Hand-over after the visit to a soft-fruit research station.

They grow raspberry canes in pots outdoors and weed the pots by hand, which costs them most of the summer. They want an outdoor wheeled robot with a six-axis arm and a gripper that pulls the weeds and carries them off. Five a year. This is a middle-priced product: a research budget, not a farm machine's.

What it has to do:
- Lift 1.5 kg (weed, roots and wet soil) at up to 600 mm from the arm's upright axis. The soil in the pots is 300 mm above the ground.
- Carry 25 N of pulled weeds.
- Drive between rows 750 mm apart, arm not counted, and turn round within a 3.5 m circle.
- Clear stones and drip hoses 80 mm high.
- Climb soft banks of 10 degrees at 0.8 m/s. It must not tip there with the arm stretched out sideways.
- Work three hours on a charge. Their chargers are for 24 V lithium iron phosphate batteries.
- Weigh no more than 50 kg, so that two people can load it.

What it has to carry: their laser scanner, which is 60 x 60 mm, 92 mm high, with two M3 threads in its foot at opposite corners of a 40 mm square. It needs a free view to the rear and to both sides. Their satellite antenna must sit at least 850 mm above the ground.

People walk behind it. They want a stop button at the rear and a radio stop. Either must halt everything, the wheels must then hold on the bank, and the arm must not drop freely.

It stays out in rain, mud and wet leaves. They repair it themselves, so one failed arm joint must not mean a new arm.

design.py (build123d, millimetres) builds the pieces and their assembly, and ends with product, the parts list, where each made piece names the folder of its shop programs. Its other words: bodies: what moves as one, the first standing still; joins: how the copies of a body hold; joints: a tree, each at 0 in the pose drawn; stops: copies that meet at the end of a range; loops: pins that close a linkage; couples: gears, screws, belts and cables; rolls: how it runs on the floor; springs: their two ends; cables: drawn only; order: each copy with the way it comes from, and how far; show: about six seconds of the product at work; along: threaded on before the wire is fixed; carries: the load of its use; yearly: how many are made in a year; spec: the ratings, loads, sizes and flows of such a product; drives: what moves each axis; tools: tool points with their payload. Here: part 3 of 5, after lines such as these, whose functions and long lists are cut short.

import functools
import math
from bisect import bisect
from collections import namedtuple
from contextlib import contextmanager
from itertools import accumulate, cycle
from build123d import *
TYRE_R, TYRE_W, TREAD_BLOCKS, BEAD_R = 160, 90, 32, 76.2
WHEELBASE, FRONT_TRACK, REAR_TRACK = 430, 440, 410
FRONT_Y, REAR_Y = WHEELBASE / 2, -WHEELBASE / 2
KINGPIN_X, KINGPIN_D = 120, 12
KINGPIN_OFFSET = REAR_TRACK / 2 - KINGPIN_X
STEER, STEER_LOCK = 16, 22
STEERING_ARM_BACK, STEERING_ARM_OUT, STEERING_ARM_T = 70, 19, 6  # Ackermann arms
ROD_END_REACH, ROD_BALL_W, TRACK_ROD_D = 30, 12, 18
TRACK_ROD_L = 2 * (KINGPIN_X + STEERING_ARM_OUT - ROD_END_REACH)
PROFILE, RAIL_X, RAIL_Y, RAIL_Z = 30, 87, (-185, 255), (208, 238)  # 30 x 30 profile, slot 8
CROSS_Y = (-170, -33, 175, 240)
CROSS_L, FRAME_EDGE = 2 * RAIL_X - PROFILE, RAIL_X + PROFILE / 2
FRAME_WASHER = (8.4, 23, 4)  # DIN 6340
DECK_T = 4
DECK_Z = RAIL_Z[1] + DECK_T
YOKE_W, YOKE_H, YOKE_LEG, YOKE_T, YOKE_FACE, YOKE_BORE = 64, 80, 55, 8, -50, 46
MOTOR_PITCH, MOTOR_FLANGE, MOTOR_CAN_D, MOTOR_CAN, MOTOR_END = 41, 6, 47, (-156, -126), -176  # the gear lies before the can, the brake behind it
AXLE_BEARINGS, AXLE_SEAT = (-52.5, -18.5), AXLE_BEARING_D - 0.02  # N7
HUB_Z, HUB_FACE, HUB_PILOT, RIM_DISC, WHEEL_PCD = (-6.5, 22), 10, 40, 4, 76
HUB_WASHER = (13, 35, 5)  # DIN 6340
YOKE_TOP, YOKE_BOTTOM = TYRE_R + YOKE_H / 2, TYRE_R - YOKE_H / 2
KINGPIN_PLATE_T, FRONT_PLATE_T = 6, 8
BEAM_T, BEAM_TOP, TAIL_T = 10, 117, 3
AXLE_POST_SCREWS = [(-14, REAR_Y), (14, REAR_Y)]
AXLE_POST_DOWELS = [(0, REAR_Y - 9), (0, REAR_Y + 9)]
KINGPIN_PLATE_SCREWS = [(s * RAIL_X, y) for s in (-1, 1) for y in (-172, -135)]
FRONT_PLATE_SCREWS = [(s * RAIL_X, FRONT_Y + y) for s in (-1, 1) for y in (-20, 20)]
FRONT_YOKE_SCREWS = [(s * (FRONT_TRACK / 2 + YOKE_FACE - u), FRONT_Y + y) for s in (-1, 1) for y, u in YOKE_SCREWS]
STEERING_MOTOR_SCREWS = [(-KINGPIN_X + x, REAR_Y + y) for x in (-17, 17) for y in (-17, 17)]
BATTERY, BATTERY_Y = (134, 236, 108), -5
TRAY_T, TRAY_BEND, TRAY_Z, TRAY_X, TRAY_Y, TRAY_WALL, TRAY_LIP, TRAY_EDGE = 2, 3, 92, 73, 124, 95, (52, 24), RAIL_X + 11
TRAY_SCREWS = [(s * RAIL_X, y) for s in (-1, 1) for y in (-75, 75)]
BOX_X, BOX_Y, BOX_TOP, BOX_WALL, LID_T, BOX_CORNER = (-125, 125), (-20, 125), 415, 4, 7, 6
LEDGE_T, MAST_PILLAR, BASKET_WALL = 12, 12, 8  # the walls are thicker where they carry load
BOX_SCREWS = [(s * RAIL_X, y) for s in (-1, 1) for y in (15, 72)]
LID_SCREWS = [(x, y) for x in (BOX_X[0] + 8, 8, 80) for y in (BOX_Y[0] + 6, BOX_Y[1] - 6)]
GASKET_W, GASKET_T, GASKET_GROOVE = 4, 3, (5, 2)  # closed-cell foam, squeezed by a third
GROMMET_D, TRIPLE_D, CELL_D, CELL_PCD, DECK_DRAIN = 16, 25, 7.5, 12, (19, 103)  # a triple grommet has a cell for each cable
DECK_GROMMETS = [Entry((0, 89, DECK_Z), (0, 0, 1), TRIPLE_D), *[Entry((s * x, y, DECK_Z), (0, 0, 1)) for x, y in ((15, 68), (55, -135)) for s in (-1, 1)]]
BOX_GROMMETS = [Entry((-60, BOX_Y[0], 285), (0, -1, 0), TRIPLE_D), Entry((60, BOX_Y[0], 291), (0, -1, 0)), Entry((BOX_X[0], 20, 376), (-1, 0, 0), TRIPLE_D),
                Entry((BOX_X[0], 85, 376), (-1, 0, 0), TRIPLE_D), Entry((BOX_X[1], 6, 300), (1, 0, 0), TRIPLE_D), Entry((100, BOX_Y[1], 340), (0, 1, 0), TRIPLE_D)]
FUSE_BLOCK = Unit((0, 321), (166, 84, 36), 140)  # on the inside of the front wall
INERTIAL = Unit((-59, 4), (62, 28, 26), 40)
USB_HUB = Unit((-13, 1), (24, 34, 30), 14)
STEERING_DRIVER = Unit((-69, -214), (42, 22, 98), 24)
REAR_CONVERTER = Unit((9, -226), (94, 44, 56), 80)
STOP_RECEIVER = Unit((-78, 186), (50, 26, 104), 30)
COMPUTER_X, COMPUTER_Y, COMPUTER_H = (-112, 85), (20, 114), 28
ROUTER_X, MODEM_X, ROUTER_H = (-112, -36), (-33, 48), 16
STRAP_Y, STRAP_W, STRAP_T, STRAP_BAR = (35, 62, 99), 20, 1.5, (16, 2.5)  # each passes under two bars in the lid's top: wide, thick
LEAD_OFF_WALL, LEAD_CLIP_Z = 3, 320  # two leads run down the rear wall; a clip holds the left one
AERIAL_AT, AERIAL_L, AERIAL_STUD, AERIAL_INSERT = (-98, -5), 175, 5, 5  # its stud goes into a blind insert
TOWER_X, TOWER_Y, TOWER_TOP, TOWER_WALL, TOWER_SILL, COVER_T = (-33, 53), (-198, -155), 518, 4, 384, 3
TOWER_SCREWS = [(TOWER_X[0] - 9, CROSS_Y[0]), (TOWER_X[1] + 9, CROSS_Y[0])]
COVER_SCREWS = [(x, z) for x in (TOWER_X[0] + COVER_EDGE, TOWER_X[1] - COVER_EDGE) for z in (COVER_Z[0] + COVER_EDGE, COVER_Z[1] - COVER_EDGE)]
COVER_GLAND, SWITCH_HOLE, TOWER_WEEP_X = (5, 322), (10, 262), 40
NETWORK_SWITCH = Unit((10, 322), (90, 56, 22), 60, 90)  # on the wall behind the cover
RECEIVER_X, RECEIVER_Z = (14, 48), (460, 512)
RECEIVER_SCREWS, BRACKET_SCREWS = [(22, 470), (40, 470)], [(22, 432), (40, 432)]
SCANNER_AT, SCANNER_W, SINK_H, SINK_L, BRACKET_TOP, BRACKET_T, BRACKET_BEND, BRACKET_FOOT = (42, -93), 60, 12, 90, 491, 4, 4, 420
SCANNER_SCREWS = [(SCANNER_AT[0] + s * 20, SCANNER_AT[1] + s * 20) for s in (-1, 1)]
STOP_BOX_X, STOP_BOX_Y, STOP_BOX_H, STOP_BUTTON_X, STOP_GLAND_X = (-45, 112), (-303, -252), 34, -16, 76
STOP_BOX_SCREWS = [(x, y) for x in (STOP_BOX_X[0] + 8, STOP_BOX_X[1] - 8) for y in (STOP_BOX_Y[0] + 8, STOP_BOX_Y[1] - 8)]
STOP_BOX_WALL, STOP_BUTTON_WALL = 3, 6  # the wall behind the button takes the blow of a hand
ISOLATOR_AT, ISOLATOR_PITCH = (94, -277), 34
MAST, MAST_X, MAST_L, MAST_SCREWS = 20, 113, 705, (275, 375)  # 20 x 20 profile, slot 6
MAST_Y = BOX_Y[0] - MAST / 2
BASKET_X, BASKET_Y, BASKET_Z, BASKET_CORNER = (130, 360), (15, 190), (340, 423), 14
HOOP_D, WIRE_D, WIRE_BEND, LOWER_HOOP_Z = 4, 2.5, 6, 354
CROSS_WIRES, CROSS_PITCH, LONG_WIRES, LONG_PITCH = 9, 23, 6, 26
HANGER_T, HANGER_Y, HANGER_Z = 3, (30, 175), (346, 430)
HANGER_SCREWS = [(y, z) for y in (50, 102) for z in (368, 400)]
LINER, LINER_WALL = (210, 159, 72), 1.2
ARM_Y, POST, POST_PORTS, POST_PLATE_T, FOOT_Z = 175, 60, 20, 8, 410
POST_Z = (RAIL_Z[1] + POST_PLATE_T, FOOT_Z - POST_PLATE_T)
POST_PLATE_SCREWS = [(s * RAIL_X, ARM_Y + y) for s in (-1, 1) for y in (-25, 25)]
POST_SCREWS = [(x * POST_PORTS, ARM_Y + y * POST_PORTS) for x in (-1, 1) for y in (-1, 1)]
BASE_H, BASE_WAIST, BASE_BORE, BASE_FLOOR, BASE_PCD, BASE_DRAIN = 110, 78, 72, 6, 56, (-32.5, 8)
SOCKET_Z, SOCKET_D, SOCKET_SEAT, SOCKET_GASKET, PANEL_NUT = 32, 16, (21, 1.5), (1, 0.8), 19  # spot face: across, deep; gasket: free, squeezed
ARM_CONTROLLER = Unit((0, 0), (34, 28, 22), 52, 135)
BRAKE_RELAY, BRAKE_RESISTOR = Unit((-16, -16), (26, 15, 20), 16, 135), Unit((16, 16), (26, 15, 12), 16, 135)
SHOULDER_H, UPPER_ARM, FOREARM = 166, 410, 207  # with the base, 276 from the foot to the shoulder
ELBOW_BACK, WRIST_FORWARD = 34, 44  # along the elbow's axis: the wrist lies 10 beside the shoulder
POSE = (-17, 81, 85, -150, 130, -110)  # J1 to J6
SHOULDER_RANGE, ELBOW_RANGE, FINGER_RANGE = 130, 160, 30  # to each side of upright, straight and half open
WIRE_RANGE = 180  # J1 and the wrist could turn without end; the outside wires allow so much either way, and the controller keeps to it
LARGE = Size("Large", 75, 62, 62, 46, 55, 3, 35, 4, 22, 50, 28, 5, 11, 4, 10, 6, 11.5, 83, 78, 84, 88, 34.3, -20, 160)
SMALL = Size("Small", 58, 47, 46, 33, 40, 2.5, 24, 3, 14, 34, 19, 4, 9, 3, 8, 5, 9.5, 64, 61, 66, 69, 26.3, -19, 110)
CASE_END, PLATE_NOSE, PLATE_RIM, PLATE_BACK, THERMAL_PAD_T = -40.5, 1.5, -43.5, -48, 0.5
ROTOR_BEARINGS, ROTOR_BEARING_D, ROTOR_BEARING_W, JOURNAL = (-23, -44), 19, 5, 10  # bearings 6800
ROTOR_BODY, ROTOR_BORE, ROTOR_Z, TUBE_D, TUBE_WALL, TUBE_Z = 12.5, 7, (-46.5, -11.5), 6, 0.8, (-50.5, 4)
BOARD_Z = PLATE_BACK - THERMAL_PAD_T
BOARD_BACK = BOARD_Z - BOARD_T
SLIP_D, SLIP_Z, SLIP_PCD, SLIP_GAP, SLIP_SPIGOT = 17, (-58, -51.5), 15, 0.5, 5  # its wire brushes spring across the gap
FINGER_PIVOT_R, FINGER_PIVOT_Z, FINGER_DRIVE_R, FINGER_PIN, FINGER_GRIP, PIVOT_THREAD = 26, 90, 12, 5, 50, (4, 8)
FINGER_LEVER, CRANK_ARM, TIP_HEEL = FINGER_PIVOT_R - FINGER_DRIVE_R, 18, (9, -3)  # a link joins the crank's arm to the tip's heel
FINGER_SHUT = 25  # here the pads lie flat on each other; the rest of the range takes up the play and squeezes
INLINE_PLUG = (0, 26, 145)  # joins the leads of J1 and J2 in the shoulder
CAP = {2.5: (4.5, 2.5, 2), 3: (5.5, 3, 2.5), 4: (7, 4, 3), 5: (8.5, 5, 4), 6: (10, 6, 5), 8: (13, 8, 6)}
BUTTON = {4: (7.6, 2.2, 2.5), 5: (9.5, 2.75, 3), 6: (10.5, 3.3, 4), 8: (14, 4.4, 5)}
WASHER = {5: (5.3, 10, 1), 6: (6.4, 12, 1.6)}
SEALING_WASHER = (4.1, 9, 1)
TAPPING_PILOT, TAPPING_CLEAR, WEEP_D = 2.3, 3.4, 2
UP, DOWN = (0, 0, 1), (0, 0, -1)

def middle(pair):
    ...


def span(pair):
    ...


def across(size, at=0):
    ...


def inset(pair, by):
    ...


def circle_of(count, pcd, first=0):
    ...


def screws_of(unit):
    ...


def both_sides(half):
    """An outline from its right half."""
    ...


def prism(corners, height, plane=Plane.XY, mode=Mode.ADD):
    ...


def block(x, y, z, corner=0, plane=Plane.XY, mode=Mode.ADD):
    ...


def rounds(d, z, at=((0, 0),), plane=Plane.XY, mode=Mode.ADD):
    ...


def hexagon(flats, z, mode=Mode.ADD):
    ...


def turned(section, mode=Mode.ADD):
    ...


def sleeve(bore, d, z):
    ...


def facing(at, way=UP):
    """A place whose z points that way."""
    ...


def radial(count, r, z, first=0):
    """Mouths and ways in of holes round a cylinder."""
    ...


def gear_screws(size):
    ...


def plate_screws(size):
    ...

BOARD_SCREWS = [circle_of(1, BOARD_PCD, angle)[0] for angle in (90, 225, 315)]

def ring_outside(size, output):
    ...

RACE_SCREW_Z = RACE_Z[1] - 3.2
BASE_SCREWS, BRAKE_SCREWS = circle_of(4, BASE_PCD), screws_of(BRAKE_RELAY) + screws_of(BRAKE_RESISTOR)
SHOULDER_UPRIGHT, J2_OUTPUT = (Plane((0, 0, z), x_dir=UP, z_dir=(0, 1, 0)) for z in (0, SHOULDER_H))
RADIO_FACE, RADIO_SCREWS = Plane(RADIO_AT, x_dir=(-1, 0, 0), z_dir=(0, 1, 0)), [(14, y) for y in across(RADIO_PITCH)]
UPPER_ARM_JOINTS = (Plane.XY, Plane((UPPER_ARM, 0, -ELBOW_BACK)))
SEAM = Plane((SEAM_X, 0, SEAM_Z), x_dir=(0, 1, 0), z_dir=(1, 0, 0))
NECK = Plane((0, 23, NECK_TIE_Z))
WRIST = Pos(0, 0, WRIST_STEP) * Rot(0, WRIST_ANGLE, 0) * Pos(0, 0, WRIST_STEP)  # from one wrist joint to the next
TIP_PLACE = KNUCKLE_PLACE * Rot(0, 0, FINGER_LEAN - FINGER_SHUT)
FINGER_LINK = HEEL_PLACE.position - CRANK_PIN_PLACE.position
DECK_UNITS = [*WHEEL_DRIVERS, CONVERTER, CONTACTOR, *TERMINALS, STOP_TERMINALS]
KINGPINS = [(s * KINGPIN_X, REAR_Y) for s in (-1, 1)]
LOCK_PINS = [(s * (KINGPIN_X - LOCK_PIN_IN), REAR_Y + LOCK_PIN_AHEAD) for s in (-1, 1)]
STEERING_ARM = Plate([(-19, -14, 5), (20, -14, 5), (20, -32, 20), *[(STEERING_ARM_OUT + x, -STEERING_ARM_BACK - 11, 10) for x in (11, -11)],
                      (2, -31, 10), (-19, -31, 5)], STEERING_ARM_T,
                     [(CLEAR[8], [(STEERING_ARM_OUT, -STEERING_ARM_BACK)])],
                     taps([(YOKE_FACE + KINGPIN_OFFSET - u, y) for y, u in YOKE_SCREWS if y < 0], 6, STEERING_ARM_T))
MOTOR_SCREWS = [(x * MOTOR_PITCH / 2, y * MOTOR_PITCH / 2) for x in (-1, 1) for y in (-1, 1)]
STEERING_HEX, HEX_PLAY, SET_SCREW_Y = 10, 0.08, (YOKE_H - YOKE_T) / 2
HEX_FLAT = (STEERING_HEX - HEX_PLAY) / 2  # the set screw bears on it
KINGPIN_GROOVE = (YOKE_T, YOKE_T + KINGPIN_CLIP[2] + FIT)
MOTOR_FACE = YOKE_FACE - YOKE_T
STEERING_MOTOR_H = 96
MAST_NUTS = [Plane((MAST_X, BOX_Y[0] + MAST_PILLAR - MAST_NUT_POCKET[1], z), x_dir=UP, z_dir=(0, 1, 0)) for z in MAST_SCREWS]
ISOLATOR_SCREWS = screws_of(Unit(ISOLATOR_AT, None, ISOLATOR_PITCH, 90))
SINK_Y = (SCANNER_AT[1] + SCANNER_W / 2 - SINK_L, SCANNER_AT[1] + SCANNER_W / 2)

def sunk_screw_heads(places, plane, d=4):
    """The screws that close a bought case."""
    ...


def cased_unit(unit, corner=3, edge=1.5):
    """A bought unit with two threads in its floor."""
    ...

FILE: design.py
def make_usb_hub():
    length, width, height = USB_HUB.size
    with BuildPart() as part:
        add(cased_unit(USB_HUB))
        block(across(6, 4), across(13, 14), (-0.5, 0), 1, Plane.XZ.offset(width / 2), Mode.SUBTRACT)  # the cap of a free port
        block(across(length - 6), across(8), (height - 0.4, height), 1, mode=Mode.SUBTRACT)
    return part.part


def make_steering_driver():
    length, width, height = STEERING_DRIVER.size
    face, seam = Plane.XZ.offset(width / 2), across(1, height - 12)
    with BuildPart() as part:
        add(cased_unit(STEERING_DRIVER))
        block(across(length), across(width), seam, mode=Mode.SUBTRACT)  # the seam of its cap
        block(across(length - 1.6), across(width - 1.6), seam, 2.2)
        rounds(17, (0, 1), [(0, height / 2)], face)
        sunk_screw_heads([(0, height / 2)], face.offset(1))
    return part.part


def make_rear_converter():
    height = REAR_CONVERTER.size[2]
    with BuildPart() as part:
        add(cased_unit(REAR_CONVERTER))
        block(across(40, -3), across(13, -3), (height - 1, height), 1, mode=Mode.SUBTRACT)  # its window
    return part.part


def make_stop_receiver():
    length, width, height = STOP_RECEIVER.size
    with BuildPart() as part:
        add(cased_unit(STOP_RECEIVER, 7, 3))
        sunk_screw_heads([(x, 67) for x in across(11)], Plane.XZ.offset(width / 2))
    return part.part


def flat_unit(x, height, panel=None):
    """A flat case, with a panel (x, y) sunk in its top."""
    with BuildPart() as part:
        block(x, COMPUTER_Y, (0, height), 2)
        if panel:
            block(*panel, (height - 0.5, height), mode=Mode.SUBTRACT)
    return part.part


def strap(corners, width, thick=STRAP_T):
    """A closed strap that lies on those corners."""
    with BuildPart() as part:
        with BuildSketch():
            Polygon(*corners, align=None)
            offset(amount=thick, kind=Kind.INTERSECTION)
            Polygon(*corners, align=None, mode=Mode.SUBTRACT)
        extrude(amount=width / 2, both=True)
    return part.part


def make_stack_strap():
    low, high = BOX_TOP + COMPUTER_H, BOX_TOP + COMPUTER_H + ROUTER_H
    return strap([(COMPUTER_X[0], BOX_TOP - STRAP_BAR[1]), (COMPUTER_X[1], BOX_TOP - STRAP_BAR[1]), (COMPUTER_X[1], low), (MODEM_X[1], high), (ROUTER_X[0], high)], STRAP_W)


def make_battery_strap():
    top = TRAY_T + BATTERY[2]
    return strap(both_sides([(TRAY_Y, 0), (TRAY_Y, TRAY_LIP[1]), (BATTERY[1] / 2, top)]), 25)


def make_battery():
    with BuildPart() as part:
        block(across(BATTERY[0]), across(BATTERY[1]), (0, BATTERY[2]), 6)
        block(across(30), across(22, DECK_GROMMETS[0].at[1] - BATTERY_Y), (BATTERY[2], BATTERY[2] + 10), 3)  # its plug
        rounds(20, (-BATTERY[1] / 2 - 6, 0), [(0, BATTERY[2] / 2)], Plane.XZ)  # its charge socket, with a cap
    return part.part


def make_cable_duct():
    with BuildPart() as part:
        block((BOX_X[0], MAST_X - 13), (BOX_Y[0] - 22, BOX_Y[0] - 1), (0, 24))
        block((BOX_X[0], MAST_X - 13), (BOX_Y[0] - 20.5, BOX_Y[0] - 2.5), (1.5, 24), mode=Mode.SUBTRACT)
        with Locations(*[(BOX_X[0] + 9 + 11.5 * k, BOX_Y[0] - 11, 16) for k in range(19)]):
            Box(5, 30, 18, mode=Mode.SUBTRACT)
    return part.part


def make_lead_clip():
    """Its foot sticks to a wall at +y."""
    with BuildPart() as part:
        block(across(9), (LEAD_OFF_WALL - 1, LEAD_OFF_WALL), across(9))
        block(across(5.5), (-2.5, LEAD_OFF_WALL - 0.5), across(5), 1)
        rounds(2.5, across(5), mode=Mode.SUBTRACT)
        block(across(1.8), (-2.5, 0), across(5), mode=Mode.SUBTRACT)
    return part.part


def make_gnss_receiver():
    with BuildPart() as part:
        block(RECEIVER_X, RECEIVER_Z, (0, 38), 3)
        block(across(11, middle(RECEIVER_X)), (RECEIVER_Z[0] - 30, RECEIVER_Z[0]), (27, 35), 2)  # its plug
        sunk_screw_heads([(x, z) for x in inset(RECEIVER_X, 4.5) for z in inset(RECEIVER_Z, 4.5)], Plane.XY.offset(38))
        rounds(4, (0, 7), RECEIVER_SCREWS, mode=Mode.SUBTRACT)
    return part.part


def make_gnss_antenna():
    with BuildPart() as part:
        block(across(38), across(38), (0, 17), 3)
        chamfer(part.edges().group_by(Axis.Z)[-1], 2)
        rounds(5, (-9, 0))
    return part.part


def make_aerial():
    with BuildPart() as part:
        turned([(0, -AERIAL_STUD), (2, -AERIAL_STUD), (2, 0), (5.5, 0), (5.5, 24), (4, 28), (3, AERIAL_L, 1), (0, AERIAL_L)])
    return part.part


def make_stop_button():
    with BuildPart() as part:
        turned([(0, -26), (8, -26), (8, 0), (9.5, 0), (9.5, 3), (6, 3), (6, 7), (9.5, 7), (9.5, 16, 2.5), (0, 16)])
    return part.part


def make_isolator():
    with BuildPart() as part:
        block(across(18), across(44), (0, 5), 4)
        block(across(14), across(24), (5, 18), 4)
        rounds(12, (-20, 0))
        rounds(TAPPING_CLEAR, (0, 5), circle_of(2, ISOLATOR_PITCH, 90), mode=Mode.SUBTRACT)
    return part.part


def make_arm_socket():
    with BuildPart() as part:
        turned([(0, -10), (SOCKET_D / 2, -10, 0.5), (SOCKET_D / 2, 0), (10, 0), (10, 3), (8.5, 3), (8.5, 18, 1), (0, 18)])
    return part.part


def grommet(hole, cell, cells):
    """One cable pierces the membrane of each cell, which closes round it."""
    r = hole / 2
    with BuildPart() as part:
        turned([(0, -6), (r - 0.2, -6), (r + 0.8, -4), (r, -4), (r, 0), (r + 1.5, 0), (r + 1.5, 1.5, 1), (0, 1.5)])
        rounds(cell, (-6, 0.7), cells, mode=Mode.SUBTRACT)
    return part.part


CELLS = circle_of(3, CELL_PCD, 90)
TOP, LEFT, RIGHT = range(3)  # seen from outside; on the deck, the top one lies to the rear


def make_grommet(): return grommet(GROMMET_D, GROMMET_D - 3, [(0, 0)])
def make_triple_grommet(): return grommet(TRIPLE_D, CELL_D, CELLS)


def make_breather_drain():
    with BuildPart() as part:
        add(hex_bolt(8, DECK_T, 12, 6))
        rounds(4, (-DECK_T, 4), mode=Mode.SUBTRACT)
        rounds(2, across(12), [(0, 3)], Plane.XZ, Mode.SUBTRACT)
    return part.part


def make_cable_gland():
    with BuildPart() as part:
        turned([(3.5, -8), (6, -8), (6, 5.5), (8.3, 5.5), (8.3, 17), (6, 22), (3.5, 22)])
        hexagon(15, (0, 3.5))
        rounds(7, (0, 3.5), mode=Mode.SUBTRACT)
    return part.part


# ================================================================ basket
def wire(d, corners, radius, plane):
    with BuildPart() as part:
        with BuildLine(plane) as path:
            FilletPolyline(*corners, radius=radius)
        with BuildSketch(Plane(path.line @ 0, z_dir=path.line % 0)):
            Circle(d / 2)
        sweep()
    return part.part


HOOP_GAP = 0.4  # butt-welded
WIRE_IN = (HOOP_D + WIRE_D) / 2
WIRE_H = span(BASKET_Z) + 1


def make_basket_hoop():
    x, y = span(BASKET_X) / 2, span(BASKET_Y) / 2
    return wire(HOOP_D, [(HOOP_GAP / 2, y), (x, y), (x, -y), (-x, -y), (-x, y), (-HOOP_GAP / 2, y)], BASKET_CORNER, Plane.XY)


def basket_wire(width, height):
    return wire(WIRE_D, [(-width / 2, height), (-width / 2, 0), (width / 2, 0), (width / 2, height)], WIRE_BEND, Plane.XZ)


CROSS_WIRE, LONG_WIRE = (span(BASKET_Y) - 2 * WIRE_IN, WIRE_H), (span(BASKET_X) - 2 * WIRE_IN, WIRE_H - WIRE_D)


def make_basket_cross_wire(): return basket_wire(*CROSS_WIRE)
def make_basket_long_wire(): return basket_wire(*LONG_WIRE)


def make_basket_liner():
    length, width, height = LINER
    with BuildPart() as part:
        block(across(length), across(width), (0, height), 12)
        block(across(length - 2 * LINER_WALL), across(width - 2 * LINER_WALL), (LINER_WALL, height), 12 - LINER_WALL, mode=Mode.SUBTRACT)
        rounds(6, (0, LINER_WALL), circle_of(4, 140, 45), mode=Mode.SUBTRACT)  # drains
    return part.part


# ================================================================ standard parts
def socket_screw(m, length, head, top, key):
    with BuildPart() as part:
        turned([(0, -length), (m / 2, -length, 0.12 * m), *head, (0, top)])
        hexagon(key, (top - 0.45 * m, top), Mode.SUBTRACT)
    return part.part


def cap_screw(m, length):
    d, high, key = CAP[m]
    return socket_screw(m, length, [(m / 2, 0), (d / 2, 0), (d / 2, high, 0.08 * m)], high, key)


def button_screw(m, length):
    d, high, key = BUTTON[m]
    return socket_screw(m, length, [(m / 2, 0), (d / 2, 0), (d / 2, 0.15 * high), (0.45 * d, 0.4 * high), (0.62 * key, high)], high, key)


def countersunk_screw(m, length):
    return socket_screw(m, length, [(m / 2, -0.62 * m), (1.12 * m, 0)], 0, {3: 2, 4: 2.5, 6: 4}[m])


def set_screw(m, length):
    return socket_screw(m, length, [(m / 2, 0, 0.1 * m)], 0, m / 2)


def make_finger_pivot_screw():
    thread, end, shoulder = PIVOT_THREAD[0] / 2, -FINGER_GRIP - PIVOT_THREAD[1], 0.1 - FINGER_GRIP
    with BuildPart() as part:
        turned([(0, end), (thread, end, 0.4), (thread, shoulder), (FINGER_PIN / 2, shoulder), (FINGER_PIN / 2, 0), (4.5, 0), (4.5, 4, 0.3), (0, 4)])
        hexagon(3, (1.6, 4), Mode.SUBTRACT)
    return part.part


def tapping_screw(length):
    with BuildPart() as part:
        turned([(0, -length), (0.3, -length), (1.45, 2.3 - length), (1.45, 0), (2.75, 0), (2.75, 1.4), (1.8, 2.4), (0, 2.4)])
        for x, y in ((2.8, 0.7), (0.7, 2.8)):
            block(across(x), across(y), (1.2, 2.4), mode=Mode.SUBTRACT)
    return part.part


def hex_bolt(m, length, flats, high):
    with BuildPart() as part:
        turned([(0, -length), (m / 2, -length, 0.6), (m / 2, 0), (0, 0)])
        hexagon(flats, (0, high))
    return part.part


def nut(m, flats, high, collar=0):
    with BuildPart() as part:
        hexagon(flats, (0, high))
        if collar:
            turned([(0, high), (0.47 * flats, high), (0.4 * flats, collar), (0, collar)])
        rounds(m, (0, max(high, collar)), mode=Mode.SUBTRACT)
    return part.part

def dowel(d, length):
    with BuildPart() as part:
        turned([(0, 0), (d / 2, 0, d / 10), (d / 2, length, d / 10), (0, length)])
    return part.part


def slot_nut(m, neck, lip, wide, thick, root, length):
    """Its top lies under the profile's face, z = 0; the slot runs along y."""
    with BuildPart() as part:
        prism(both_sides([(neck / 2, -0.6), (neck / 2, -lip), (wide / 2, -lip), (wide / 2, -thick + (wide - root) / 2), (root / 2, -thick)]), across(length), Plane.XZ)
        rounds(m, (-thick, 0), mode=Mode.SUBTRACT)
    return part.part


def o_ring(bore, cord):
    with BuildPart() as part:
        Torus((bore + cord) / 2, cord / 2)
    return part.part


def e_clip(groove, d, thick):
    """Its mouth faces +x."""
    with BuildPart() as part:
        sleeve(groove, d, (0, thick))
        block((0, d), across(0.85 * groove), (0, thick), mode=Mode.SUBTRACT)
    return part.part


def washer(bore, d, thick):
    with BuildPart() as part:
        sleeve(bore, d, (0, thick))
    return part.part


# ================================================================ where each copy sits, and the order of assembly
PLACES, BODIES, JOINS, ORDER, JOINTS, COUPLES, DRIVES, LOOPS = {}, {"chassis": []}, [], [], [], [], [], []
STEPS, STOPS, SPRINGS = [ORDER], [], []
HOME = Location()


def way_of(place, way=UP):
    return [round(v, 6) for v in (place * Pos(way)).position - place.position]


def spot(place, at=(0, 0, 0)):
    return [round(v, 4) for v in (place * Pos(at)).position]


def copy_of(piece, place, body="chassis"):
    PLACES.setdefault(piece, []).append(place)
    name = f"{piece}-{len(PLACES[piece])}"
    BODIES.setdefault(body, []).append(name)
    return name


def put(names, way=UP, travel=40):
    STEPS[-1].append({"put": names, "from": list(way), "travel": travel} if STEPS[-1] else {"put": names})


def fit(piece, place, body="chassis", way=UP, travel=40, join=None):
    """One copy, put in from a direction of its own frame."""
    name = copy_of(piece, place, body)
    put([name], way_of(place, way), travel)
    if join:
        JOINS.append([name, *join])
    return name


def fasten(piece, places, body="chassis", travel=None, lock="thread lock"):
    """Screws, each along its own axis; those that point one way go in together."""
    travel = travel or float(piece.rpartition("x")[2]) + 4
    locked = f"{piece}, {lock}" if lock and not piece.startswith("Tapping") else piece
    names = [copy_of(locked, place, body) for place in places]
    for way in dict.fromkeys(tuple(way_of(p)) for p in places):
        put([n for n, p in zip(names, places) if tuple(way_of(p)) == way], way, travel)
    return names


def fasten_through_plastic(piece, places, washer_size=0):
    """Liquid thread lock would crack the plastic; a washer spreads the head's load."""
    if washer_size:
        put([copy_of(f"Washer M{washer_size}", place) for place in places], way_of(places[0]), 10)
    return fasten(piece, [place * Pos(0, 0, WASHER[washer_size][2] if washer_size else 0) for place in places], lock="nylon patch")


@contextmanager
def built_aside(name, way, travel):
    STEPS.append([])
    yield
    ORDER.append({"group": name, "steps": STEPS.pop()})
    put(["@" + name], way, travel)


def from_above(places, z, frame=HOME):
    return [frame * Pos(x, y, z) for x, y in places]


def from_below(places, z, frame=HOME):
    return [frame * Pos(x, y, z) * Rot(180, 0, 0) for x, y in places]


def hinge(name, on, moves, place, **more):
    JOINTS.append({"name": name, "type": "hinge", "on": on, "moves": moves, "at": spot(place), "axis": way_of(place), **more})


def unit_place(unit, z):
    return Pos(*unit.at, z) * Rot(0, 0, unit.turn)


# ---------------------------------------------------------------- frame
def slide_in_nuts(places, z, face, along_x=False):
    turn = Rot(0, 0, 90 * along_x) * Rot(0, 0 if face == UP else 180, 0)
    for x, y in sorted(places, key=lambda p: p[0] if along_x else p[1]):
        name = copy_of("Slot nut M6", Pos(x, y, z) * turn)
        put([name], (1, 0, 0) if along_x else (0, 1, 0), CROSS_L / 2 - x + 12 if along_x else RAIL_Y[1] - y + 12)


def screw_rail(side, ys):
    """Thick hardened washers bridge the slot and bear on the rail's corners."""
    places = [facing((side * FRAME_EDGE, y, middle(RAIL_Z)), (side, 0, 0)) for y in ys]
    put([copy_of("Frame washer", place) for place in places], (side, 0, 0), 10)
    fasten("Button screw M8x50", [place * Pos(0, 0, FRAME_WASHER[2]) for place in places])


fit("Cross member", Pos(-CROSS_L / 2, CROSS_Y[0], middle(RAIL_Z)) * Rot(0, 90, 0))
slide_in_nuts(TOWER_SCREWS, RAIL_Z[1], UP, along_x=True)
for side in (-1, 1):
    fit("Side rail", Location(Plane((side * RAIL_X, RAIL_Y[0], middle(RAIL_Z)), (side, 0, 0), (0, 1, 0))), way=(1, 0, 0))
    screw_rail(side, CROSS_Y[:1])
for y in CROSS_Y[1:]:
    fit("Cross member", Pos(-CROSS_L / 2, y, middle(RAIL_Z)) * Rot(0, 90, 0), way=(-1, 0, 0))
for side in (-1, 1):
    screw_rail(side, CROSS_Y[1:])
slide_in_nuts(KINGPIN_PLATE_SCREWS + TRAY_SCREWS + FRONT_PLATE_SCREWS, RAIL_Z[0], DOWN)
slide_in_nuts(BOX_SCREWS + POST_PLATE_SCREWS, RAIL_Z[1], UP)
fit("Front plate", Pos(0, 0, YOKE_TOP), way=DOWN)
fasten("Button screw M6x16", from_below(FRONT_PLATE_SCREWS, YOKE_TOP))

SHELF_Z = (RAIL_Z[0] - KINGPIN_PLATE_T, RAIL_Z[0])
TAIL_Z = BEAM_TOP - BEAM_T - TAIL_T
with built_aside("rear axle", DOWN, 110):
    kingpin_plate = fit("Kingpin plate", Pos(0, 0, SHELF_Z[0]))
    for place in from_below(KINGPINS, SHELF_Z[0]):
        fit("Kingpin bush", place, travel=12, join=(kingpin_plate, "press"))
    fit("Stop box gasket", Pos(0, 0, SHELF_Z[1]), travel=10)
    with built_aside("stop box", UP, 40):
        fit("Stop box", Pos(0, 0, SHELF_Z[1]))
        button = facing((STOP_BUTTON_X, STOP_BOX_Y[0], SHELF_Z[1] + 15), (0, -1, 0))
        fit("Stop button", button, travel=30)
        fit("Panel nut M16", button * Pos(0, 0, -STOP_BUTTON_WALL - 4), way=DOWN, travel=24)
        gland = facing((STOP_GLAND_X, STOP_BOX_Y[1], SHELF_Z[1] + 15), (0, 1, 0))
        fit("Cable gland", gland, travel=12)
        fit("Gland nut", gland * Pos(0, 0, -9), way=DOWN, travel=10)
        fit("Isolator", Pos(*ISOLATOR_AT, SHELF_Z[1] + STOP_BOX_H), travel=25)
        fasten("Tapping screw 2.9x13", from_above(ISOLATOR_SCREWS, SHELF_Z[1] + STOP_BOX_H + 5))
    fasten("Tapping screw 2.9x16", from_below(STOP_BOX_SCREWS, SHELF_Z[0]))
    with built_aside("axle post", DOWN, 20):
        axle_post = fit("Axle post", Pos(0, REAR_Y, BEAM_TOP))
        for place in from_above(AXLE_POST_DOWELS, SHELF_Z[0] - 7) + from_below(AXLE_POST_DOWELS, BEAM_TOP + 7):
            fit("Dowel 5x12", place, travel=12, join=(axle_post, "press"))
    fasten("Countersunk screw M6x20", from_above(AXLE_POST_SCREWS, SHELF_Z[1] - 0.1))
    fit("Steering driver", unit_place(STEERING_DRIVER, SHELF_Z[1]))
    fit("Rear converter", unit_place(REAR_CONVERTER, SHELF_Z[1]))
    fasten("Cap screw M4x12", from_below(screws_of(STEERING_DRIVER) + screws_of(REAR_CONVERTER), SHELF_Z[0]))
fasten("Button screw M6x14", from_below(KINGPIN_PLATE_SCREWS, SHELF_Z[0]))


# ---------------------------------------------------------------- wheels and steering
def arm_end(side, angle):
    return Vector(side * KINGPIN_X, REAR_Y) + Vector(side * STEERING_ARM_OUT, -STEERING_ARM_BACK).rotate(Axis.Z, angle)


def right_wheel_angle(left):
    """What the track rod makes of the left wheel's angle."""
    reach, arm, rod = Vector(KINGPIN_X, REAR_Y) - arm_end(-1, left), math.hypot(STEERING_ARM_OUT, STEERING_ARM_BACK), TRACK_ROD_L + 2 * ROD_END_REACH
    corner = math.acos((reach.length ** 2 + arm ** 2 - rod ** 2) / (2 * reach.length * arm))
    return math.degrees(math.atan2(reach.Y, reach.X) + corner - math.pi - math.atan2(-STEERING_ARM_BACK, STEERING_ARM_OUT))


def wheel_frame(side, at):
    return Location(Plane(at, x_dir=(0, side, 0), z_dir=(side, 0, 0)))


def press_kingpins(yoke_name, carrier, knuckle, side):
    """Into the bare yoke, whose leg lies on a bored anvil that reaches in between the legs."""
    for z, way in [(YOKE_BOTTOM, UP)] + [(YOKE_TOP, DOWN)] * (side > 0):  # the upper left one is the steering gearmotor's shaft
        place = knuckle * Location(Plane((0, 0, z), (0, -1, 0), way))
        fit("Kingpin", place, carrier, DOWN, 30, (yoke_name, "press"))
        fit("Kingpin clip", place * Pos(0, 0, KINGPIN_GROOVE[0]), carrier, (-1, 0, 0), 42)


def wheel_drive(wheel, frame, carrier, yoke_piece, knuckle=None, side=0):
    yoke_name = fit(yoke_piece, frame * Pos(0, 0, YOKE_FACE) * Rot(0, 180, 0), carrier)
    if knuckle:
        press_kingpins(yoke_name, carrier, knuckle, side)
    with built_aside(wheel + " axle", way_of(frame), 35):
        housing_name = fit("Bearing housing", frame, carrier)

        def bearing(z, way):
            rings = [copy_of("Axle bearing outer ring", frame * Pos(0, 0, z), carrier), copy_of("Axle bearing inner ring", frame * Pos(0, 0, z), wheel)]
            put(rings, way_of(frame, way), 70)
            JOINS.append([rings[0], housing_name, "press"])

        bearing(AXLE_BEARINGS[0], DOWN)
        axle = fit("Axle", frame, wheel, DOWN, 100)
        fit("Bearing spacer", frame, wheel, UP, 90)
        bearing(AXLE_BEARINGS[1], UP)
        fit("Hub key", frame, wheel, (0, 1, 0), 10, (axle, "press"))
        fit("Motor key", frame, wheel, (0, 1, 0), 10, (axle, "press"))
        fit("Wheel hub", frame * Rot(0, 0, 90), wheel, UP, 55)
        fit("Hub washer", frame * Pos(0, 0, HUB_Z[1]), wheel, UP, 28)
        fit("Lock nut M12", frame * Pos(0, 0, HUB_Z[1] + HUB_WASHER[2]), wheel, UP, 22)
    motor = [copy_of("Wheel gearmotor", frame, carrier), copy_of("Wheel gearmotor output", frame, wheel)]
    put(motor, way_of(frame, DOWN), 55)
    fasten("Cap screw M5x25", from_below(MOTOR_SCREWS, MOTOR_FACE - MOTOR_FLANGE, frame), carrier)
    if knuckle:
        face = YOKE_BOTTOM + YOKE_T
        lying = Pos(0, 0, face) if side > 0 else Pos(0, 0, face + STEERING_ARM_T) * Rot(0, 180, 0)
        fit("Steering arm", knuckle * lying, carrier, (0, -1, 0), 30)
        fasten("Countersunk screw M6x14", from_below([(side * h.at[0], h.at[1]) for h in STEERING_ARM.drilled], YOKE_BOTTOM + 0.1, knuckle), carrier)
    JOINTS.append({"name": wheel, "type": "hinge", "on": carrier, "moves": wheel, "at": spot(frame), "axis": way_of(knuckle or HOME, (-1, 0, 0))})
    DRIVES.append({"joint": wheel, "by": motor, "rated": 8, "peak": 20, "speed": 360, "brake": True})
    return yoke_name


STEER_RIGHT = right_wheel_angle(STEER)
KNUCKLES = {side: Pos(side * KINGPIN_X, REAR_Y, 0) * Rot(0, 0, angle) for side, angle in ((-1, STEER), (1, STEER_RIGHT))}
SIDES = {-1: "left", 1: "right"}
WHEELS, LOCKS = {}, (-STEER_LOCK, -right_wheel_angle(-STEER_LOCK))  # of the left wheel
hinge("steering", "chassis", "left knuckle", KNUCKLES[-1] * Pos(0, 0, TYRE_R), range=[lock - STEER for lock in LOCKS])
hinge("right kingpin", "chassis", "right knuckle", KNUCKLES[1] * Pos(0, 0, TYRE_R), range=[right_wheel_angle(lock) - STEER_RIGHT for lock in LOCKS])
for side, hand in SIDES.items():
    wheel = f"front {hand} wheel"
    WHEELS[wheel] = wheel_frame(side, (side * FRONT_TRACK / 2, FRONT_Y, TYRE_R))
    with built_aside(wheel + " drive", DOWN, 40):
        wheel_drive(wheel, WHEELS[wheel], "chassis", "Wheel yoke")
fasten("Button screw M6x16", from_above(FRONT_YOKE_SCREWS, RAIL_Z[0]))

steering_motor = Pos(-KINGPIN_X, REAR_Y, SHELF_Z[1])
steering = [copy_of("Steering gearmotor", steering_motor), copy_of("Steering gearmotor shaft", KNUCKLES[-1] * Pos(0, 0, SHELF_Z[1]) * Rot(0, 0, 30), "left knuckle")]
put([*steering, copy_of("Steering encoder cap", steering_motor * Pos(0, 0, STEERING_MOTOR_H))], UP, 25)
fasten("Cap screw M4x10", from_above(STEERING_MOTOR_SCREWS, SHELF_Z[1] + 4))

# The finished knuckles slide onto the steering shaft and into the plate's bush; the beam then closes over their lower kingpins
rear_yokes = []
for side, hand in SIDES.items():
    wheel, knuckle, carrier = f"rear {hand} wheel", KNUCKLES[side], f"{hand} knuckle"
    WHEELS[wheel] = knuckle * wheel_frame(side, (side * KINGPIN_OFFSET, 0, TYRE_R))
    with built_aside(wheel + " drive", DOWN, 100):
        rear_yokes.append(wheel_drive(wheel, WHEELS[wheel], carrier, "Steering yoke" if side < 0 else "Wheel yoke", knuckle, side))
    if side < 0:
        fasten("Set screw M4x12", from_below([(0, SET_SCREW_Y)], -KINGPIN_OFFSET - HEX_FLAT - 12, WHEELS[wheel]), carrier)
with built_aside("axle beam", DOWN, 20):
    beam = fit("Axle beam", Pos(0, 0, BEAM_TOP - BEAM_T))
    for place in from_above(KINGPINS, BEAM_TOP):
        fit("Kingpin bush", place, travel=12, join=(beam, "press"))
    lock_pins = [fit("Dowel 8x20", place, travel=14, join=(beam, "press")) for place in from_above(LOCK_PINS, BEAM_TOP - BEAM_T)]
fit("Tail plate", Pos(0, 0, TAIL_Z), way=DOWN)
fasten("Button screw M6x25", from_below(AXLE_POST_SCREWS, TAIL_Z))
STOPS.extend({"joint": "steering", "at": lock - STEER, "between": [yoke_name, lock_pin]} for lock, yoke_name, lock_pin in zip(LOCKS, rear_yokes, lock_pins))
DRIVES.append({"joint": "steering", "by": steering, "rated": 10, "peak": 20, "speed": 30})

ROD_Z = YOKE_BOTTOM + YOKE_T + STEERING_ARM_T + ROD_BALL_W / 2
ROD_ENDS = {side: arm_end(side, angle) + Vector(0, 0, ROD_Z) for side, angle in ((-1, STEER), (1, STEER_RIGHT))}
with built_aside("track rod", (0, -1, 0), 40):
    along = (ROD_ENDS[1] - ROD_ENDS[-1]).normalized()
    fit("Track rod", facing(ROD_ENDS[-1] + along * ROD_END_REACH, along), "track rod")
    for side, hand in SIDES.items():
        eye = Location(Plane(ROD_ENDS[side], x_dir=along * -side, z_dir=UP))
        with built_aside(f"{hand} rod end", way_of(eye, (-1, 0, 0)), 20):
            put([copy_of("Rod end", eye, "track rod"), copy_of("Rod end ball", eye, f"{hand} knuckle")])
            fit("Thin nut M8", eye * Pos(ROD_END_REACH - 4, 0, 0) * Rot(0, 90, 0), "track rod", UP, 22)
for side, hand in SIDES.items():
    fasten("Cap screw M8x30", [Pos(ROD_ENDS[side]) * Pos(0, 0, ROD_BALL_W / 2)], f"{hand} knuckle", lock=None)
    fit("Lock nut M8", Pos(ROD_ENDS[side]) * Pos(0, 0, -ROD_BALL_W / 2 - STEERING_ARM_T) * Rot(180, 0, 0), f"{hand} knuckle", UP, 16)
hinge("track rod", "left knuckle", "track rod", Pos(ROD_ENDS[-1]), range=[-25, 45])
LOOPS.append({"between": ["track rod", "right knuckle"], "at": list(ROD_ENDS[1]), "axis": list(UP)})


def tie(piece, place, held, body="chassis"):
    name = copy_of(piece, place, body)
    STEPS[-1].append({"put": [name], "in_place": "tied"})
    JOINS.extend([name, other, "tie"] for other in held)


with built_aside("battery", DOWN, 125):
    tray = Pos(0, BATTERY_Y, TRAY_Z)
    held = [fit("Battery tray", tray), fit("Battery", tray * Pos(0, 0, TRAY_T), travel=120)]
    for x in (-35, 35):
        tie("Battery strap", tray * Location(Plane.YZ.offset(x)), held)
fasten("Button screw M6x10", from_below(TRAY_SCREWS, RAIL_Z[0] - TRAY_T))

# ---------------------------------------------------------------- the stack
def entry_place(entry):
    return Location(Plane(entry.at, Vector((0, -1, 0) if entry.way == UP else UP).cross(Vector(entry.way)), entry.way))


def fit_grommets(entries, wall):
    for entry in entries:
        fit("Grommet" if entry.d == GROMMET_D else "Triple grommet", entry_place(entry), travel=10, join=(wall, "snap"))


with built_aside("deck", UP, 40):
    deck = fit("Deck", Pos(0, 0, RAIL_Z[1]))
    fit("Breather drain", *from_below([DECK_DRAIN], RAIL_Z[1]), travel=10)
fit_grommets(DECK_GROMMETS, deck)
for piece, unit in zip(["Wheel driver"] * 2 + ["Converter", "Contactor"] + ["Terminal block"] * 3, DECK_UNITS):
    fit(piece, unit_place(unit, DECK_Z))
fasten_through_plastic("Button screw M4x8", from_above([p for unit in DECK_UNITS for p in screws_of(unit)], DECK_Z + 4))
fit("Cable duct", Pos(0, 0, DECK_Z), join=(deck, "glue"))  # self-adhesive


def fasten_sealed(places, piece):
    put([copy_of("Sealing washer M4", place) for place in places], way_of(places[0]), 10)
    fasten_through_plastic(piece, [place * Pos(0, 0, SEALING_WASHER[2]) for place in places])


FRONT_WALL = Location(Plane.XZ.offset(-BOX_Y[1]))
with built_aside("main enclosure", UP, 70):
    enclosure = fit("Main enclosure", HOME)
    fit("Enclosure gasket", Pos(0, 0, DECK_Z + GASKET_GROOVE[1] - GASKET_T), way=DOWN, travel=10)
    fit("Fuse block", FRONT_WALL * unit_place(FUSE_BLOCK, BOX_WALL))
    STEPS[-1][-1] = {"put": STEPS[-1][-1]["put"], "path": [[0, -30, 0], [0, 0, 140]]}
    fasten_sealed(from_below(screws_of(FUSE_BLOCK), 0, FRONT_WALL), "Button screw M4x10")
    fit_grommets(BOX_GROMMETS, enclosure)
    fit("Lead clip", Pos(COMPUTER_X[0], BOX_Y[0] - LEAD_OFF_WALL, LEAD_CLIP_Z), way=(0, -1, 0), travel=10, join=(enclosure, "glue"))  # self-adhesive
    for pocket in MAST_NUTS:
        fit("Lock nut M5", Location(pocket), travel=12)
    fit("Mast", Pos(MAST_X, MAST_Y, DECK_Z), way=(0, -1, 0), travel=30)
    fasten("Button screw M5x35", [facing((MAST_X, BOX_Y[0] - MAST, z), (0, -1, 0)) for z in MAST_SCREWS], lock=None)
    fit("GNSS antenna", Pos(MAST_X, MAST_Y, DECK_Z + MAST_L), travel=15)
fasten_through_plastic("Button screw M6x25", from_above(BOX_SCREWS, DECK_Z + LEDGE_T), 6)

BASKET = Pos(middle(BASKET_X), middle(BASKET_Y), 0)
with built_aside("basket", (1, 0, 0), 40):  # wires and hanger are resistance-welded to both hoops
    hoops = [fit("Basket hoop", BASKET * Pos(0, 0, BASKET_Z[1]))]
    cross_wires = [fit("Basket cross wire", BASKET * Pos((k - (CROSS_WIRES - 1) / 2) * CROSS_PITCH, 0, BASKET_Z[0]) * Rot(0, 0, 90), way=DOWN, travel=10) for k in range(CROSS_WIRES)]
    long_wires = [fit("Basket long wire", BASKET * Pos(0, (k - (LONG_WIRES - 1) / 2) * LONG_PITCH, BASKET_Z[0] + WIRE_D), travel=95) for k in range(LONG_WIRES)]
    hoops.append(fit("Basket hoop", BASKET * Pos(0, 0, LOWER_HOOP_Z), way=DOWN, travel=25))
    hanger = fit("Basket hanger", Location(Plane.YZ.offset(BOX_X[1])), way=DOWN)
    JOINS.extend([hoop, other, "weld"] for hoop in hoops for other in (*cross_wires, *long_wires, hanger))
fasten("Button screw M5x20", [facing((BOX_X[1] + HANGER_T, y, z), (1, 0, 0)) for y, z in HANGER_SCREWS], lock=None)
for y, z in HANGER_SCREWS:
    inside = facing((BOX_X[1] - BASKET_WALL, y, z), (-1, 0, 0))
    fit("Washer M5", inside, travel=14)
    fit("Lock nut M5", inside * Pos(0, 0, WASHER[5][2]), travel=14)
liner = fit("Basket liner", BASKET * Pos(0, 0, BASKET_Z[0] + 1.5 * WIRE_D), travel=90)
JOINS.extend([liner, other, "rests"] for other in long_wires)

fit("Enclosure gasket", Pos(0, 0, BOX_TOP - LID_T - GASKET_GROOVE[1]), travel=10)
with built_aside("lid", UP, 30):
    held = [fit("Enclosure lid", Pos(0, 0, BOX_TOP - LID_T))]
    fit("Inertial sensor", unit_place(INERTIAL, BOX_TOP))
    fit("USB hub", unit_place(USB_HUB, BOX_TOP))
    fasten_sealed(from_below(screws_of(INERTIAL) + screws_of(USB_HUB), BOX_TOP - LID_T), "Cap screw M4x12")
    fit("Aerial insert", Pos(*AERIAL_AT, BOX_TOP), travel=10, join=(held[0], "press"))
    fit("Aerial", Pos(*AERIAL_AT, BOX_TOP), travel=10)
    held += [fit("Computer", Pos(0, 0, BOX_TOP)), *(fit(piece, Pos(0, 0, BOX_TOP + COMPUTER_H)) for piece in ("Router", "Radio modem"))]
    for y in STRAP_Y:
        tie("Stack strap", Location(Plane.XZ.offset(-y)), held)
fasten("Tapping screw 2.9x16", from_above(LID_SCREWS, BOX_TOP))

TOWER_BACK, TOWER_FRONT = (Location(Plane.XZ.offset(-y)) for y in (TOWER_Y[1], TOWER_Y[0] - GASKET_GROOVE[1]))
with built_aside("rear enclosure", UP, 40):
    tower = fit("Rear enclosure", HOME)
    fit("Grommet", facing((SWITCH_HOLE[0], TOWER_Y[1], SWITCH_HOLE[1]), (0, 1, 0)), travel=10, join=(tower, "snap"))
    with built_aside("scanner", (0, 1, 0), 30):
        fit("Scanner bracket", HOME)
        fit("Scanner heat sink", Location(Plane((SCANNER_AT[0], SINK_Y[0], BRACKET_TOP), (-1, 0, 0), (0, 1, 0))), way=(0, 1, 0))
        fit("Laser scanner", Pos(*SCANNER_AT, BRACKET_TOP + SINK_H))
        fasten("Cap screw M3x20", from_below(SCANNER_SCREWS, BRACKET_TOP - BRACKET_T))
    fasten_through_plastic("Button screw M4x8", from_above(BRACKET_SCREWS, TOWER_WALL, TOWER_BACK))
    fit("GNSS receiver", TOWER_BACK * Pos(0, 0, TOWER_WALL), travel=45)
    fasten_through_plastic("Cap screw M4x12", from_below(RECEIVER_SCREWS, -BRACKET_T, TOWER_BACK))
    fit("Network switch", TOWER_BACK * unit_place(NETWORK_SWITCH, TOWER_WALL), travel=45)
    fasten_through_plastic("Button screw M4x8", from_below(screws_of(NETWORK_SWITCH), 0, TOWER_BACK))
    with built_aside("rear cover", (0, -1, 0), 20):
        fit("Rear cover", TOWER_FRONT)
        fit("Rear cover gasket", TOWER_FRONT * Pos(0, 0, -GASKET_T), way=DOWN, travel=14)
        fit("Cable gland", TOWER_FRONT * Pos(*COVER_GLAND, COVER_T), travel=12)
        fit("Gland nut", TOWER_FRONT * Pos(*COVER_GLAND, -6), way=DOWN, travel=10)
    fasten("Tapping screw 2.9x13", from_above(COVER_SCREWS, COVER_T, TOWER_FRONT))
fasten_through_plastic("Button screw M6x25", from_above(TOWER_SCREWS, DECK_Z + LEDGE_T), 6)

# ---------------------------------------------------------------- the arm
with built_aside("arm support", UP, 30):
    fit("Arm post", Pos(0, ARM_Y, POST_Z[0]))
    fit("Foot plate", Pos(0, 0, POST_Z[1]))
    fasten("Countersunk screw M6x20", from_above(POST_SCREWS, FOOT_Z - 0.1))
    fit("Stop receiver", unit_place(STOP_RECEIVER, FOOT_Z))
    fasten("Cap screw M4x12", from_below(screws_of(STOP_RECEIVER), POST_Z[1]))
    fit("Post plate", Pos(0, 0, RAIL_Z[1]), way=DOWN)
    fasten("Countersunk screw M6x20", from_below(POST_SCREWS, RAIL_Z[1] + 0.1))
fasten("Button screw M6x16", from_above(POST_PLATE_SCREWS, POST_Z[0]))

FLIP, HALF_TURN, QUARTER_TURN = Rot(180, 0, 0), Rot(0, 0, 180), Rot(0, 0, 90)
FOOT = Pos(0, ARM_Y, FOOT_Z)
SHOULDER = FOOT * Pos(0, 0, BASE_H) * Rot(0, 0, POSE[0])
UPPER = SHOULDER * Pos(0, 0, SHOULDER_H) * Rot(90, 0, 0) * Rot(0, 0, 90 + POSE[1])
FORE = UPPER * Pos(UPPER_ARM, 0, -ELBOW_BACK) * Rot(0, 0, POSE[2])
WRIST_0 = FORE * Pos(FOREARM, 0, WRIST_FORWARD) * Rot(0, 90, 0)
WRIST_1 = WRIST_0 * Rot(0, 0, POSE[3])
WRIST_2 = WRIST_1 * WRIST * Rot(0, 0, POSE[4])
HAND = WRIST_2 * WRIST * Rot(0, 0, POSE[5])

# An actuator: its size, the place and link of its housing, the place and link of its output; rated and peak torque, speed
# Without a pause the large one gives 0.25 N m x 160 x 0.7 = 28 N m, the small one 0.08 N m x 110 x 0.7 = 6.2 N m
Actuator = namedtuple("Actuator", "name size fixed holder turning driven rated peak speed")
J1, J2, J3, J4, J5, J6 = ACTUATORS = [
    Actuator("J1", LARGE, FOOT * Pos(0, 0, BASE_H), "chassis", SHOULDER, "shoulder", 26, 30, 36),
    Actuator("J2", LARGE, UPPER * FLIP * HALF_TURN, "upper arm", SHOULDER * Location(J2_OUTPUT), "shoulder", 26, 37, 36),
    Actuator("J3", LARGE, UPPER * Location(UPPER_ARM_JOINTS[1]) * FLIP, "upper arm", FORE * FLIP, "forearm", 26, 30, 36),
    Actuator("J4", SMALL, WRIST_0 * HALF_TURN, "forearm", WRIST_1, "first wrist link", 3.6, 7, 48),
    Actuator("J5", SMALL, WRIST_1 * WRIST * QUARTER_TURN, "first wrist link", WRIST_2, "second wrist link", 3.6, 7, 48),
    Actuator("J6", SMALL, WRIST_2 * WRIST * QUARTER_TURN, "second wrist link", HAND, "hand", 3.6, 7, 48)]
hinge("J1", "chassis", "shoulder", SHOULDER, range=[-WIRE_RANGE, WIRE_RANGE])
hinge("J2", "shoulder", "upper arm", UPPER, range=[-SHOULDER_RANGE - POSE[1], SHOULDER_RANGE - POSE[1]])
hinge("J3", "upper arm", "forearm", FORE, range=[-ELBOW_RANGE - POSE[2], ELBOW_RANGE - POSE[2]])
for joint in (J4, J5, J6):
    hinge(joint.name, joint.holder, joint.driven, joint.turning, range=[-WIRE_RANGE, WIRE_RANGE])
RINGS = {}


def fit_actuator(joint, way=UP):
    """An actuator is changed as a whole, board and all: twelve screws under its band, and its plugs."""
    size, fixed, holder, turning, driven = joint[1:6]
    kind, rotor = size.name, joint.name + " rotor"
    with built_aside(joint.name + " actuator", way_of(fixed, way), 70):
        case = fit(f"{kind} housing", fixed, holder)

        def bearing(z):
            rings = [copy_of("Rotor bearing outer ring", fixed * Pos(0, 0, z), holder), copy_of("Rotor bearing inner ring", fixed * Pos(0, 0, z), rotor)]
            put(rings, way_of(fixed, DOWN), 25)
            return rings

        front = bearing(ROTOR_BEARINGS[0])
        windings = fit(f"{kind} stator", fixed, holder, DOWN, 20, (case, "glue"))
        with built_aside(rotor, way_of(fixed, DOWN), 35):
            shaft = fit("Rotor shaft", fixed, rotor)
            magnets = fit(f"{kind} rotor", fixed, rotor, DOWN, 25, (shaft, "glue"))
            fit("Tube bush", fixed * Pos(0, 0, ROTOR_Z[0]), rotor, DOWN, 8, (shaft, "press"))
            rear = bearing(ROTOR_BEARINGS[1])
        # The front bearing locates the rotor both ways against the gear's thrust: a shoulder, and retaining compound cured at 40 C
        JOINS.extend([[front[0], case, "glue"], [front[1], shaft, "press"], [rear[1], shaft, "press"]])
        fit("Wave spring", fixed * Pos(0, 0, ROTOR_BEARINGS[1] - 0.5), holder, DOWN, 10)
        fit(f"{kind} end plate", fixed, holder, DOWN, 15)
        fasten("Cap screw M2.5x8", from_below(plate_screws(size), PLATE_RIM, fixed), holder)
        gear = [copy_of(f"{kind} {part}", place, body) for part, place, body in (
            ("wave generator", fixed, rotor), ("flexspline", turning, driven), ("circular spline", fixed, holder),
            ("crossed-roller outer ring", fixed, holder), ("crossed-roller inner ring", turning, driven))]
        put(gear, way_of(fixed), 25)
        JOINS.append([gear[0], shaft, "glue"])
        fasten(f"Cap screw M{size.gear_m}x20", from_above(gear_screws(size), RACE_SCREW_Z, fixed), holder)
        flange = fit(f"{kind} output flange", turning, driven, UP, 10)
        fasten(f"Cap screw M{size.out_m}x{size.ring_screw}", from_above(circle_of(6, size.out_pcd), size.web, turning), driven)
        fit("Dowel 2x6", fixed * Pos(size.dowel_r, 0, size.shoulder + 4) * FLIP, holder, UP, 8, (case, "press"))
        fit("Dowel 2x6", turning * Pos(size.dowel_r, 0, size.flange - 4), driven, UP, 8, (flange, "press"))
        fit("Rotor encoder disc", fixed, rotor, DOWN, 10, (shaft, "glue"))
        with built_aside(joint.name + " cable tube", way_of(turning), 70):  # it goes in wired, with its plug on the output's side
            tube = fit("Cable tube", turning, driven, join=(flange, "glue"))
            fit("Tube liner", turning * Pos(0, 0, TUBE_Z[0] + SLIP_SPIGOT), driven, UP, 60, (tube, "press"))
            fit("Slip ring rotor", turning, driven, DOWN, 12, (tube, "glue"))
        fit("Output encoder magnet", turning, driven, DOWN, 15, (tube, "glue"))
        fit("Thermal pad", fixed * Pos(0, 0, PLATE_BACK) * FLIP, holder, UP, 15)
        board = fit("Drive board", fixed * Pos(0, 0, BOARD_Z) * FLIP, holder, UP, 15)
        fasten("Cap screw M2.5x8", from_below(BOARD_SCREWS, BOARD_BACK, fixed), holder)
        fit("Slip ring body", fixed, holder, DOWN, 12, (board, "solder"))
    hinge(rotor, holder, rotor, fixed)
    COUPLES.append({"follows": rotor, "drive": joint.name, "ratio": -size.ratio, "between": gear[:2], "unit": True})
    DRIVES.append({"joint": joint.name, "by": [windings, magnets], "rated": joint.rated, "peak": joint.peak, "speed": joint.speed})


def ring_place(joint, output):
    return (joint.turning, joint.driven) if output else (joint.fixed * FLIP, joint.holder)


def bond_ring(joint, output, shell):
    RINGS[joint.name, output] = fit(f"{joint.size.name} {'output' if output else 'housing'} ring", *ring_place(joint, output), DOWN, 18, (shell, "glue"))


def screw_ring(joint, output):
    size, (place, body) = joint.size, ring_place(joint, output)
    fasten(f"Countersunk screw M{size.ring_m}x{size.ring_screw}",
           [place * facing(at, -Vector(way)) for at, way in radial(6, ring_outside(size, output) / 2 - 0.2, size.ring_z, 30)], body, 36)


def stretch_band(joint):
    # A closed band waits on the link and is stretched over the screws
    name = copy_of(f"{joint.size.name} band", joint.fixed, joint.holder)
    STEPS[-1].append({"put": [name], "in_place": "opened"})
    JOINS.append([name, RINGS[joint.name, False], "press"])


SOCKET_FACE = BASE_WAIST / 2 - SOCKET_SEAT[1]
SOCKET = FOOT * Pos(SOCKET_FACE + SOCKET_GASKET[1], 0, SOCKET_Z)
with built_aside("arm base", UP, 20):
    base = fit("Arm base", FOOT)
    fit("Brake relay", FOOT * unit_place(BRAKE_RELAY, BASE_FLOOR), travel=BASE_H)
    fit("Brake resistor", FOOT * unit_place(BRAKE_RESISTOR, BASE_FLOOR), travel=BASE_H)
    fasten("Countersunk screw M4x10", from_below(BRAKE_SCREWS, 0.2, FOOT))
fasten("Cap screw M5x12", from_above(BASE_SCREWS, BASE_FLOOR, FOOT))
fit("Socket gasket", FOOT * facing((SOCKET_FACE, 0, SOCKET_Z), (1, 0, 0)), travel=15)
fit("Arm socket", SOCKET * Rot(0, 90, 0), travel=15)
fit("Panel nut M16", FOOT * Location(Plane((math.sqrt(BASE_BORE ** 2 - PANEL_NUT ** 2) / 2, 0, SOCKET_Z), UP, (-1, 0, 0))))  # its flats bear on the round wall
STEPS[-1][-1] = {"put": STEPS[-1][-1]["put"], "path": [[-20, 0, 0], [0, 0, BASE_H]]}
fit("Arm controller", FOOT * unit_place(ARM_CONTROLLER, BASE_FLOOR), travel=BASE_H)

fasten_through_plastic("Button screw M4x8", from_above(screws_of(ARM_CONTROLLER), BASE_FLOOR + 4, FOOT))
bond_ring(J1, False, base)
fit_actuator(J1)
screw_ring(J1, False)

with built_aside("shoulder", UP, 20):
    shell = fit("Shoulder", SHOULDER, "shoulder")
    bond_ring(J1, True, shell)
    bond_ring(J2, True, shell)
    radio = SHOULDER * Location(RADIO_FACE)
    fit("Shoulder radio", radio, "shoulder", travel=20)
    fasten("Tapping screw 2.9x13", from_above(RADIO_SCREWS, 3, radio), "shoulder", 36)
    tie("Neck tie", SHOULDER * Location(NECK), [shell], "shoulder")
screw_ring(J1, True)
stretch_band(J1)
fit("Inline plug", SHOULDER * Pos(INLINE_PLUG), "shoulder", (0, -1, 0), 80)  # hangs on its leads
fit_actuator(J2, DOWN)
screw_ring(J2, True)

with built_aside("upper arm", way_of(UPPER), 70):
    root = fit("Upper arm root", UPPER, "upper arm")
    tip = fit("Upper arm tip", UPPER, "upper arm", (1, 0, 0), 35, (root, "glue"))
    bond_ring(J2, False, root)
    bond_ring(J3, False, tip)
    tie("Cable tie", UPPER * Location(SEAM), [root], "upper arm")
screw_ring(J2, False)
stretch_band(J2)

for inner, outer, piece, place in ((J3, J4, "Forearm", FORE), (J4, J5, "Wrist link", WRIST_1), (J5, J6, "Wrist link", WRIST_2)):
    fit_actuator(inner)
    screw_ring(inner, False)
    with built_aside(inner.driven, way_of(inner.turning), 20):
        shell = fit(piece, place, inner.driven)
        bond_ring(inner, True, shell)
        bond_ring(outer, False, shell)
    screw_ring(inner, True)
    stretch_band(inner)
fit_actuator(J6)
screw_ring(J6, False)

FINGER_STROKE, PADS_MEET = (round(FINGER_LEVER * math.tan(math.radians(angle)), 1) for angle in (FINGER_RANGE, FINGER_SHUT))
FINGERS = [f"finger {k + 1}" for k in range(3)]


def crank_turn(curl):
    """How far the crank, and the link, turn against the finger's root as the tip curls."""
    heel = (TIP_PLACE * Rot(0, 0, curl) * Pos(TIP_HEEL)).position
    corner = math.acos((heel.length ** 2 + CRANK_ARM ** 2 - FINGER_LINK.length ** 2) / (2 * heel.length * CRANK_ARM))
    crank = math.degrees(math.atan2(heel.Y, heel.X) - corner)
    return crank, FINGER_LINK.get_signed_angle(heel - Vector(CRANK_ARM, 0).rotate(Axis.Z, crank), Vector(UP))
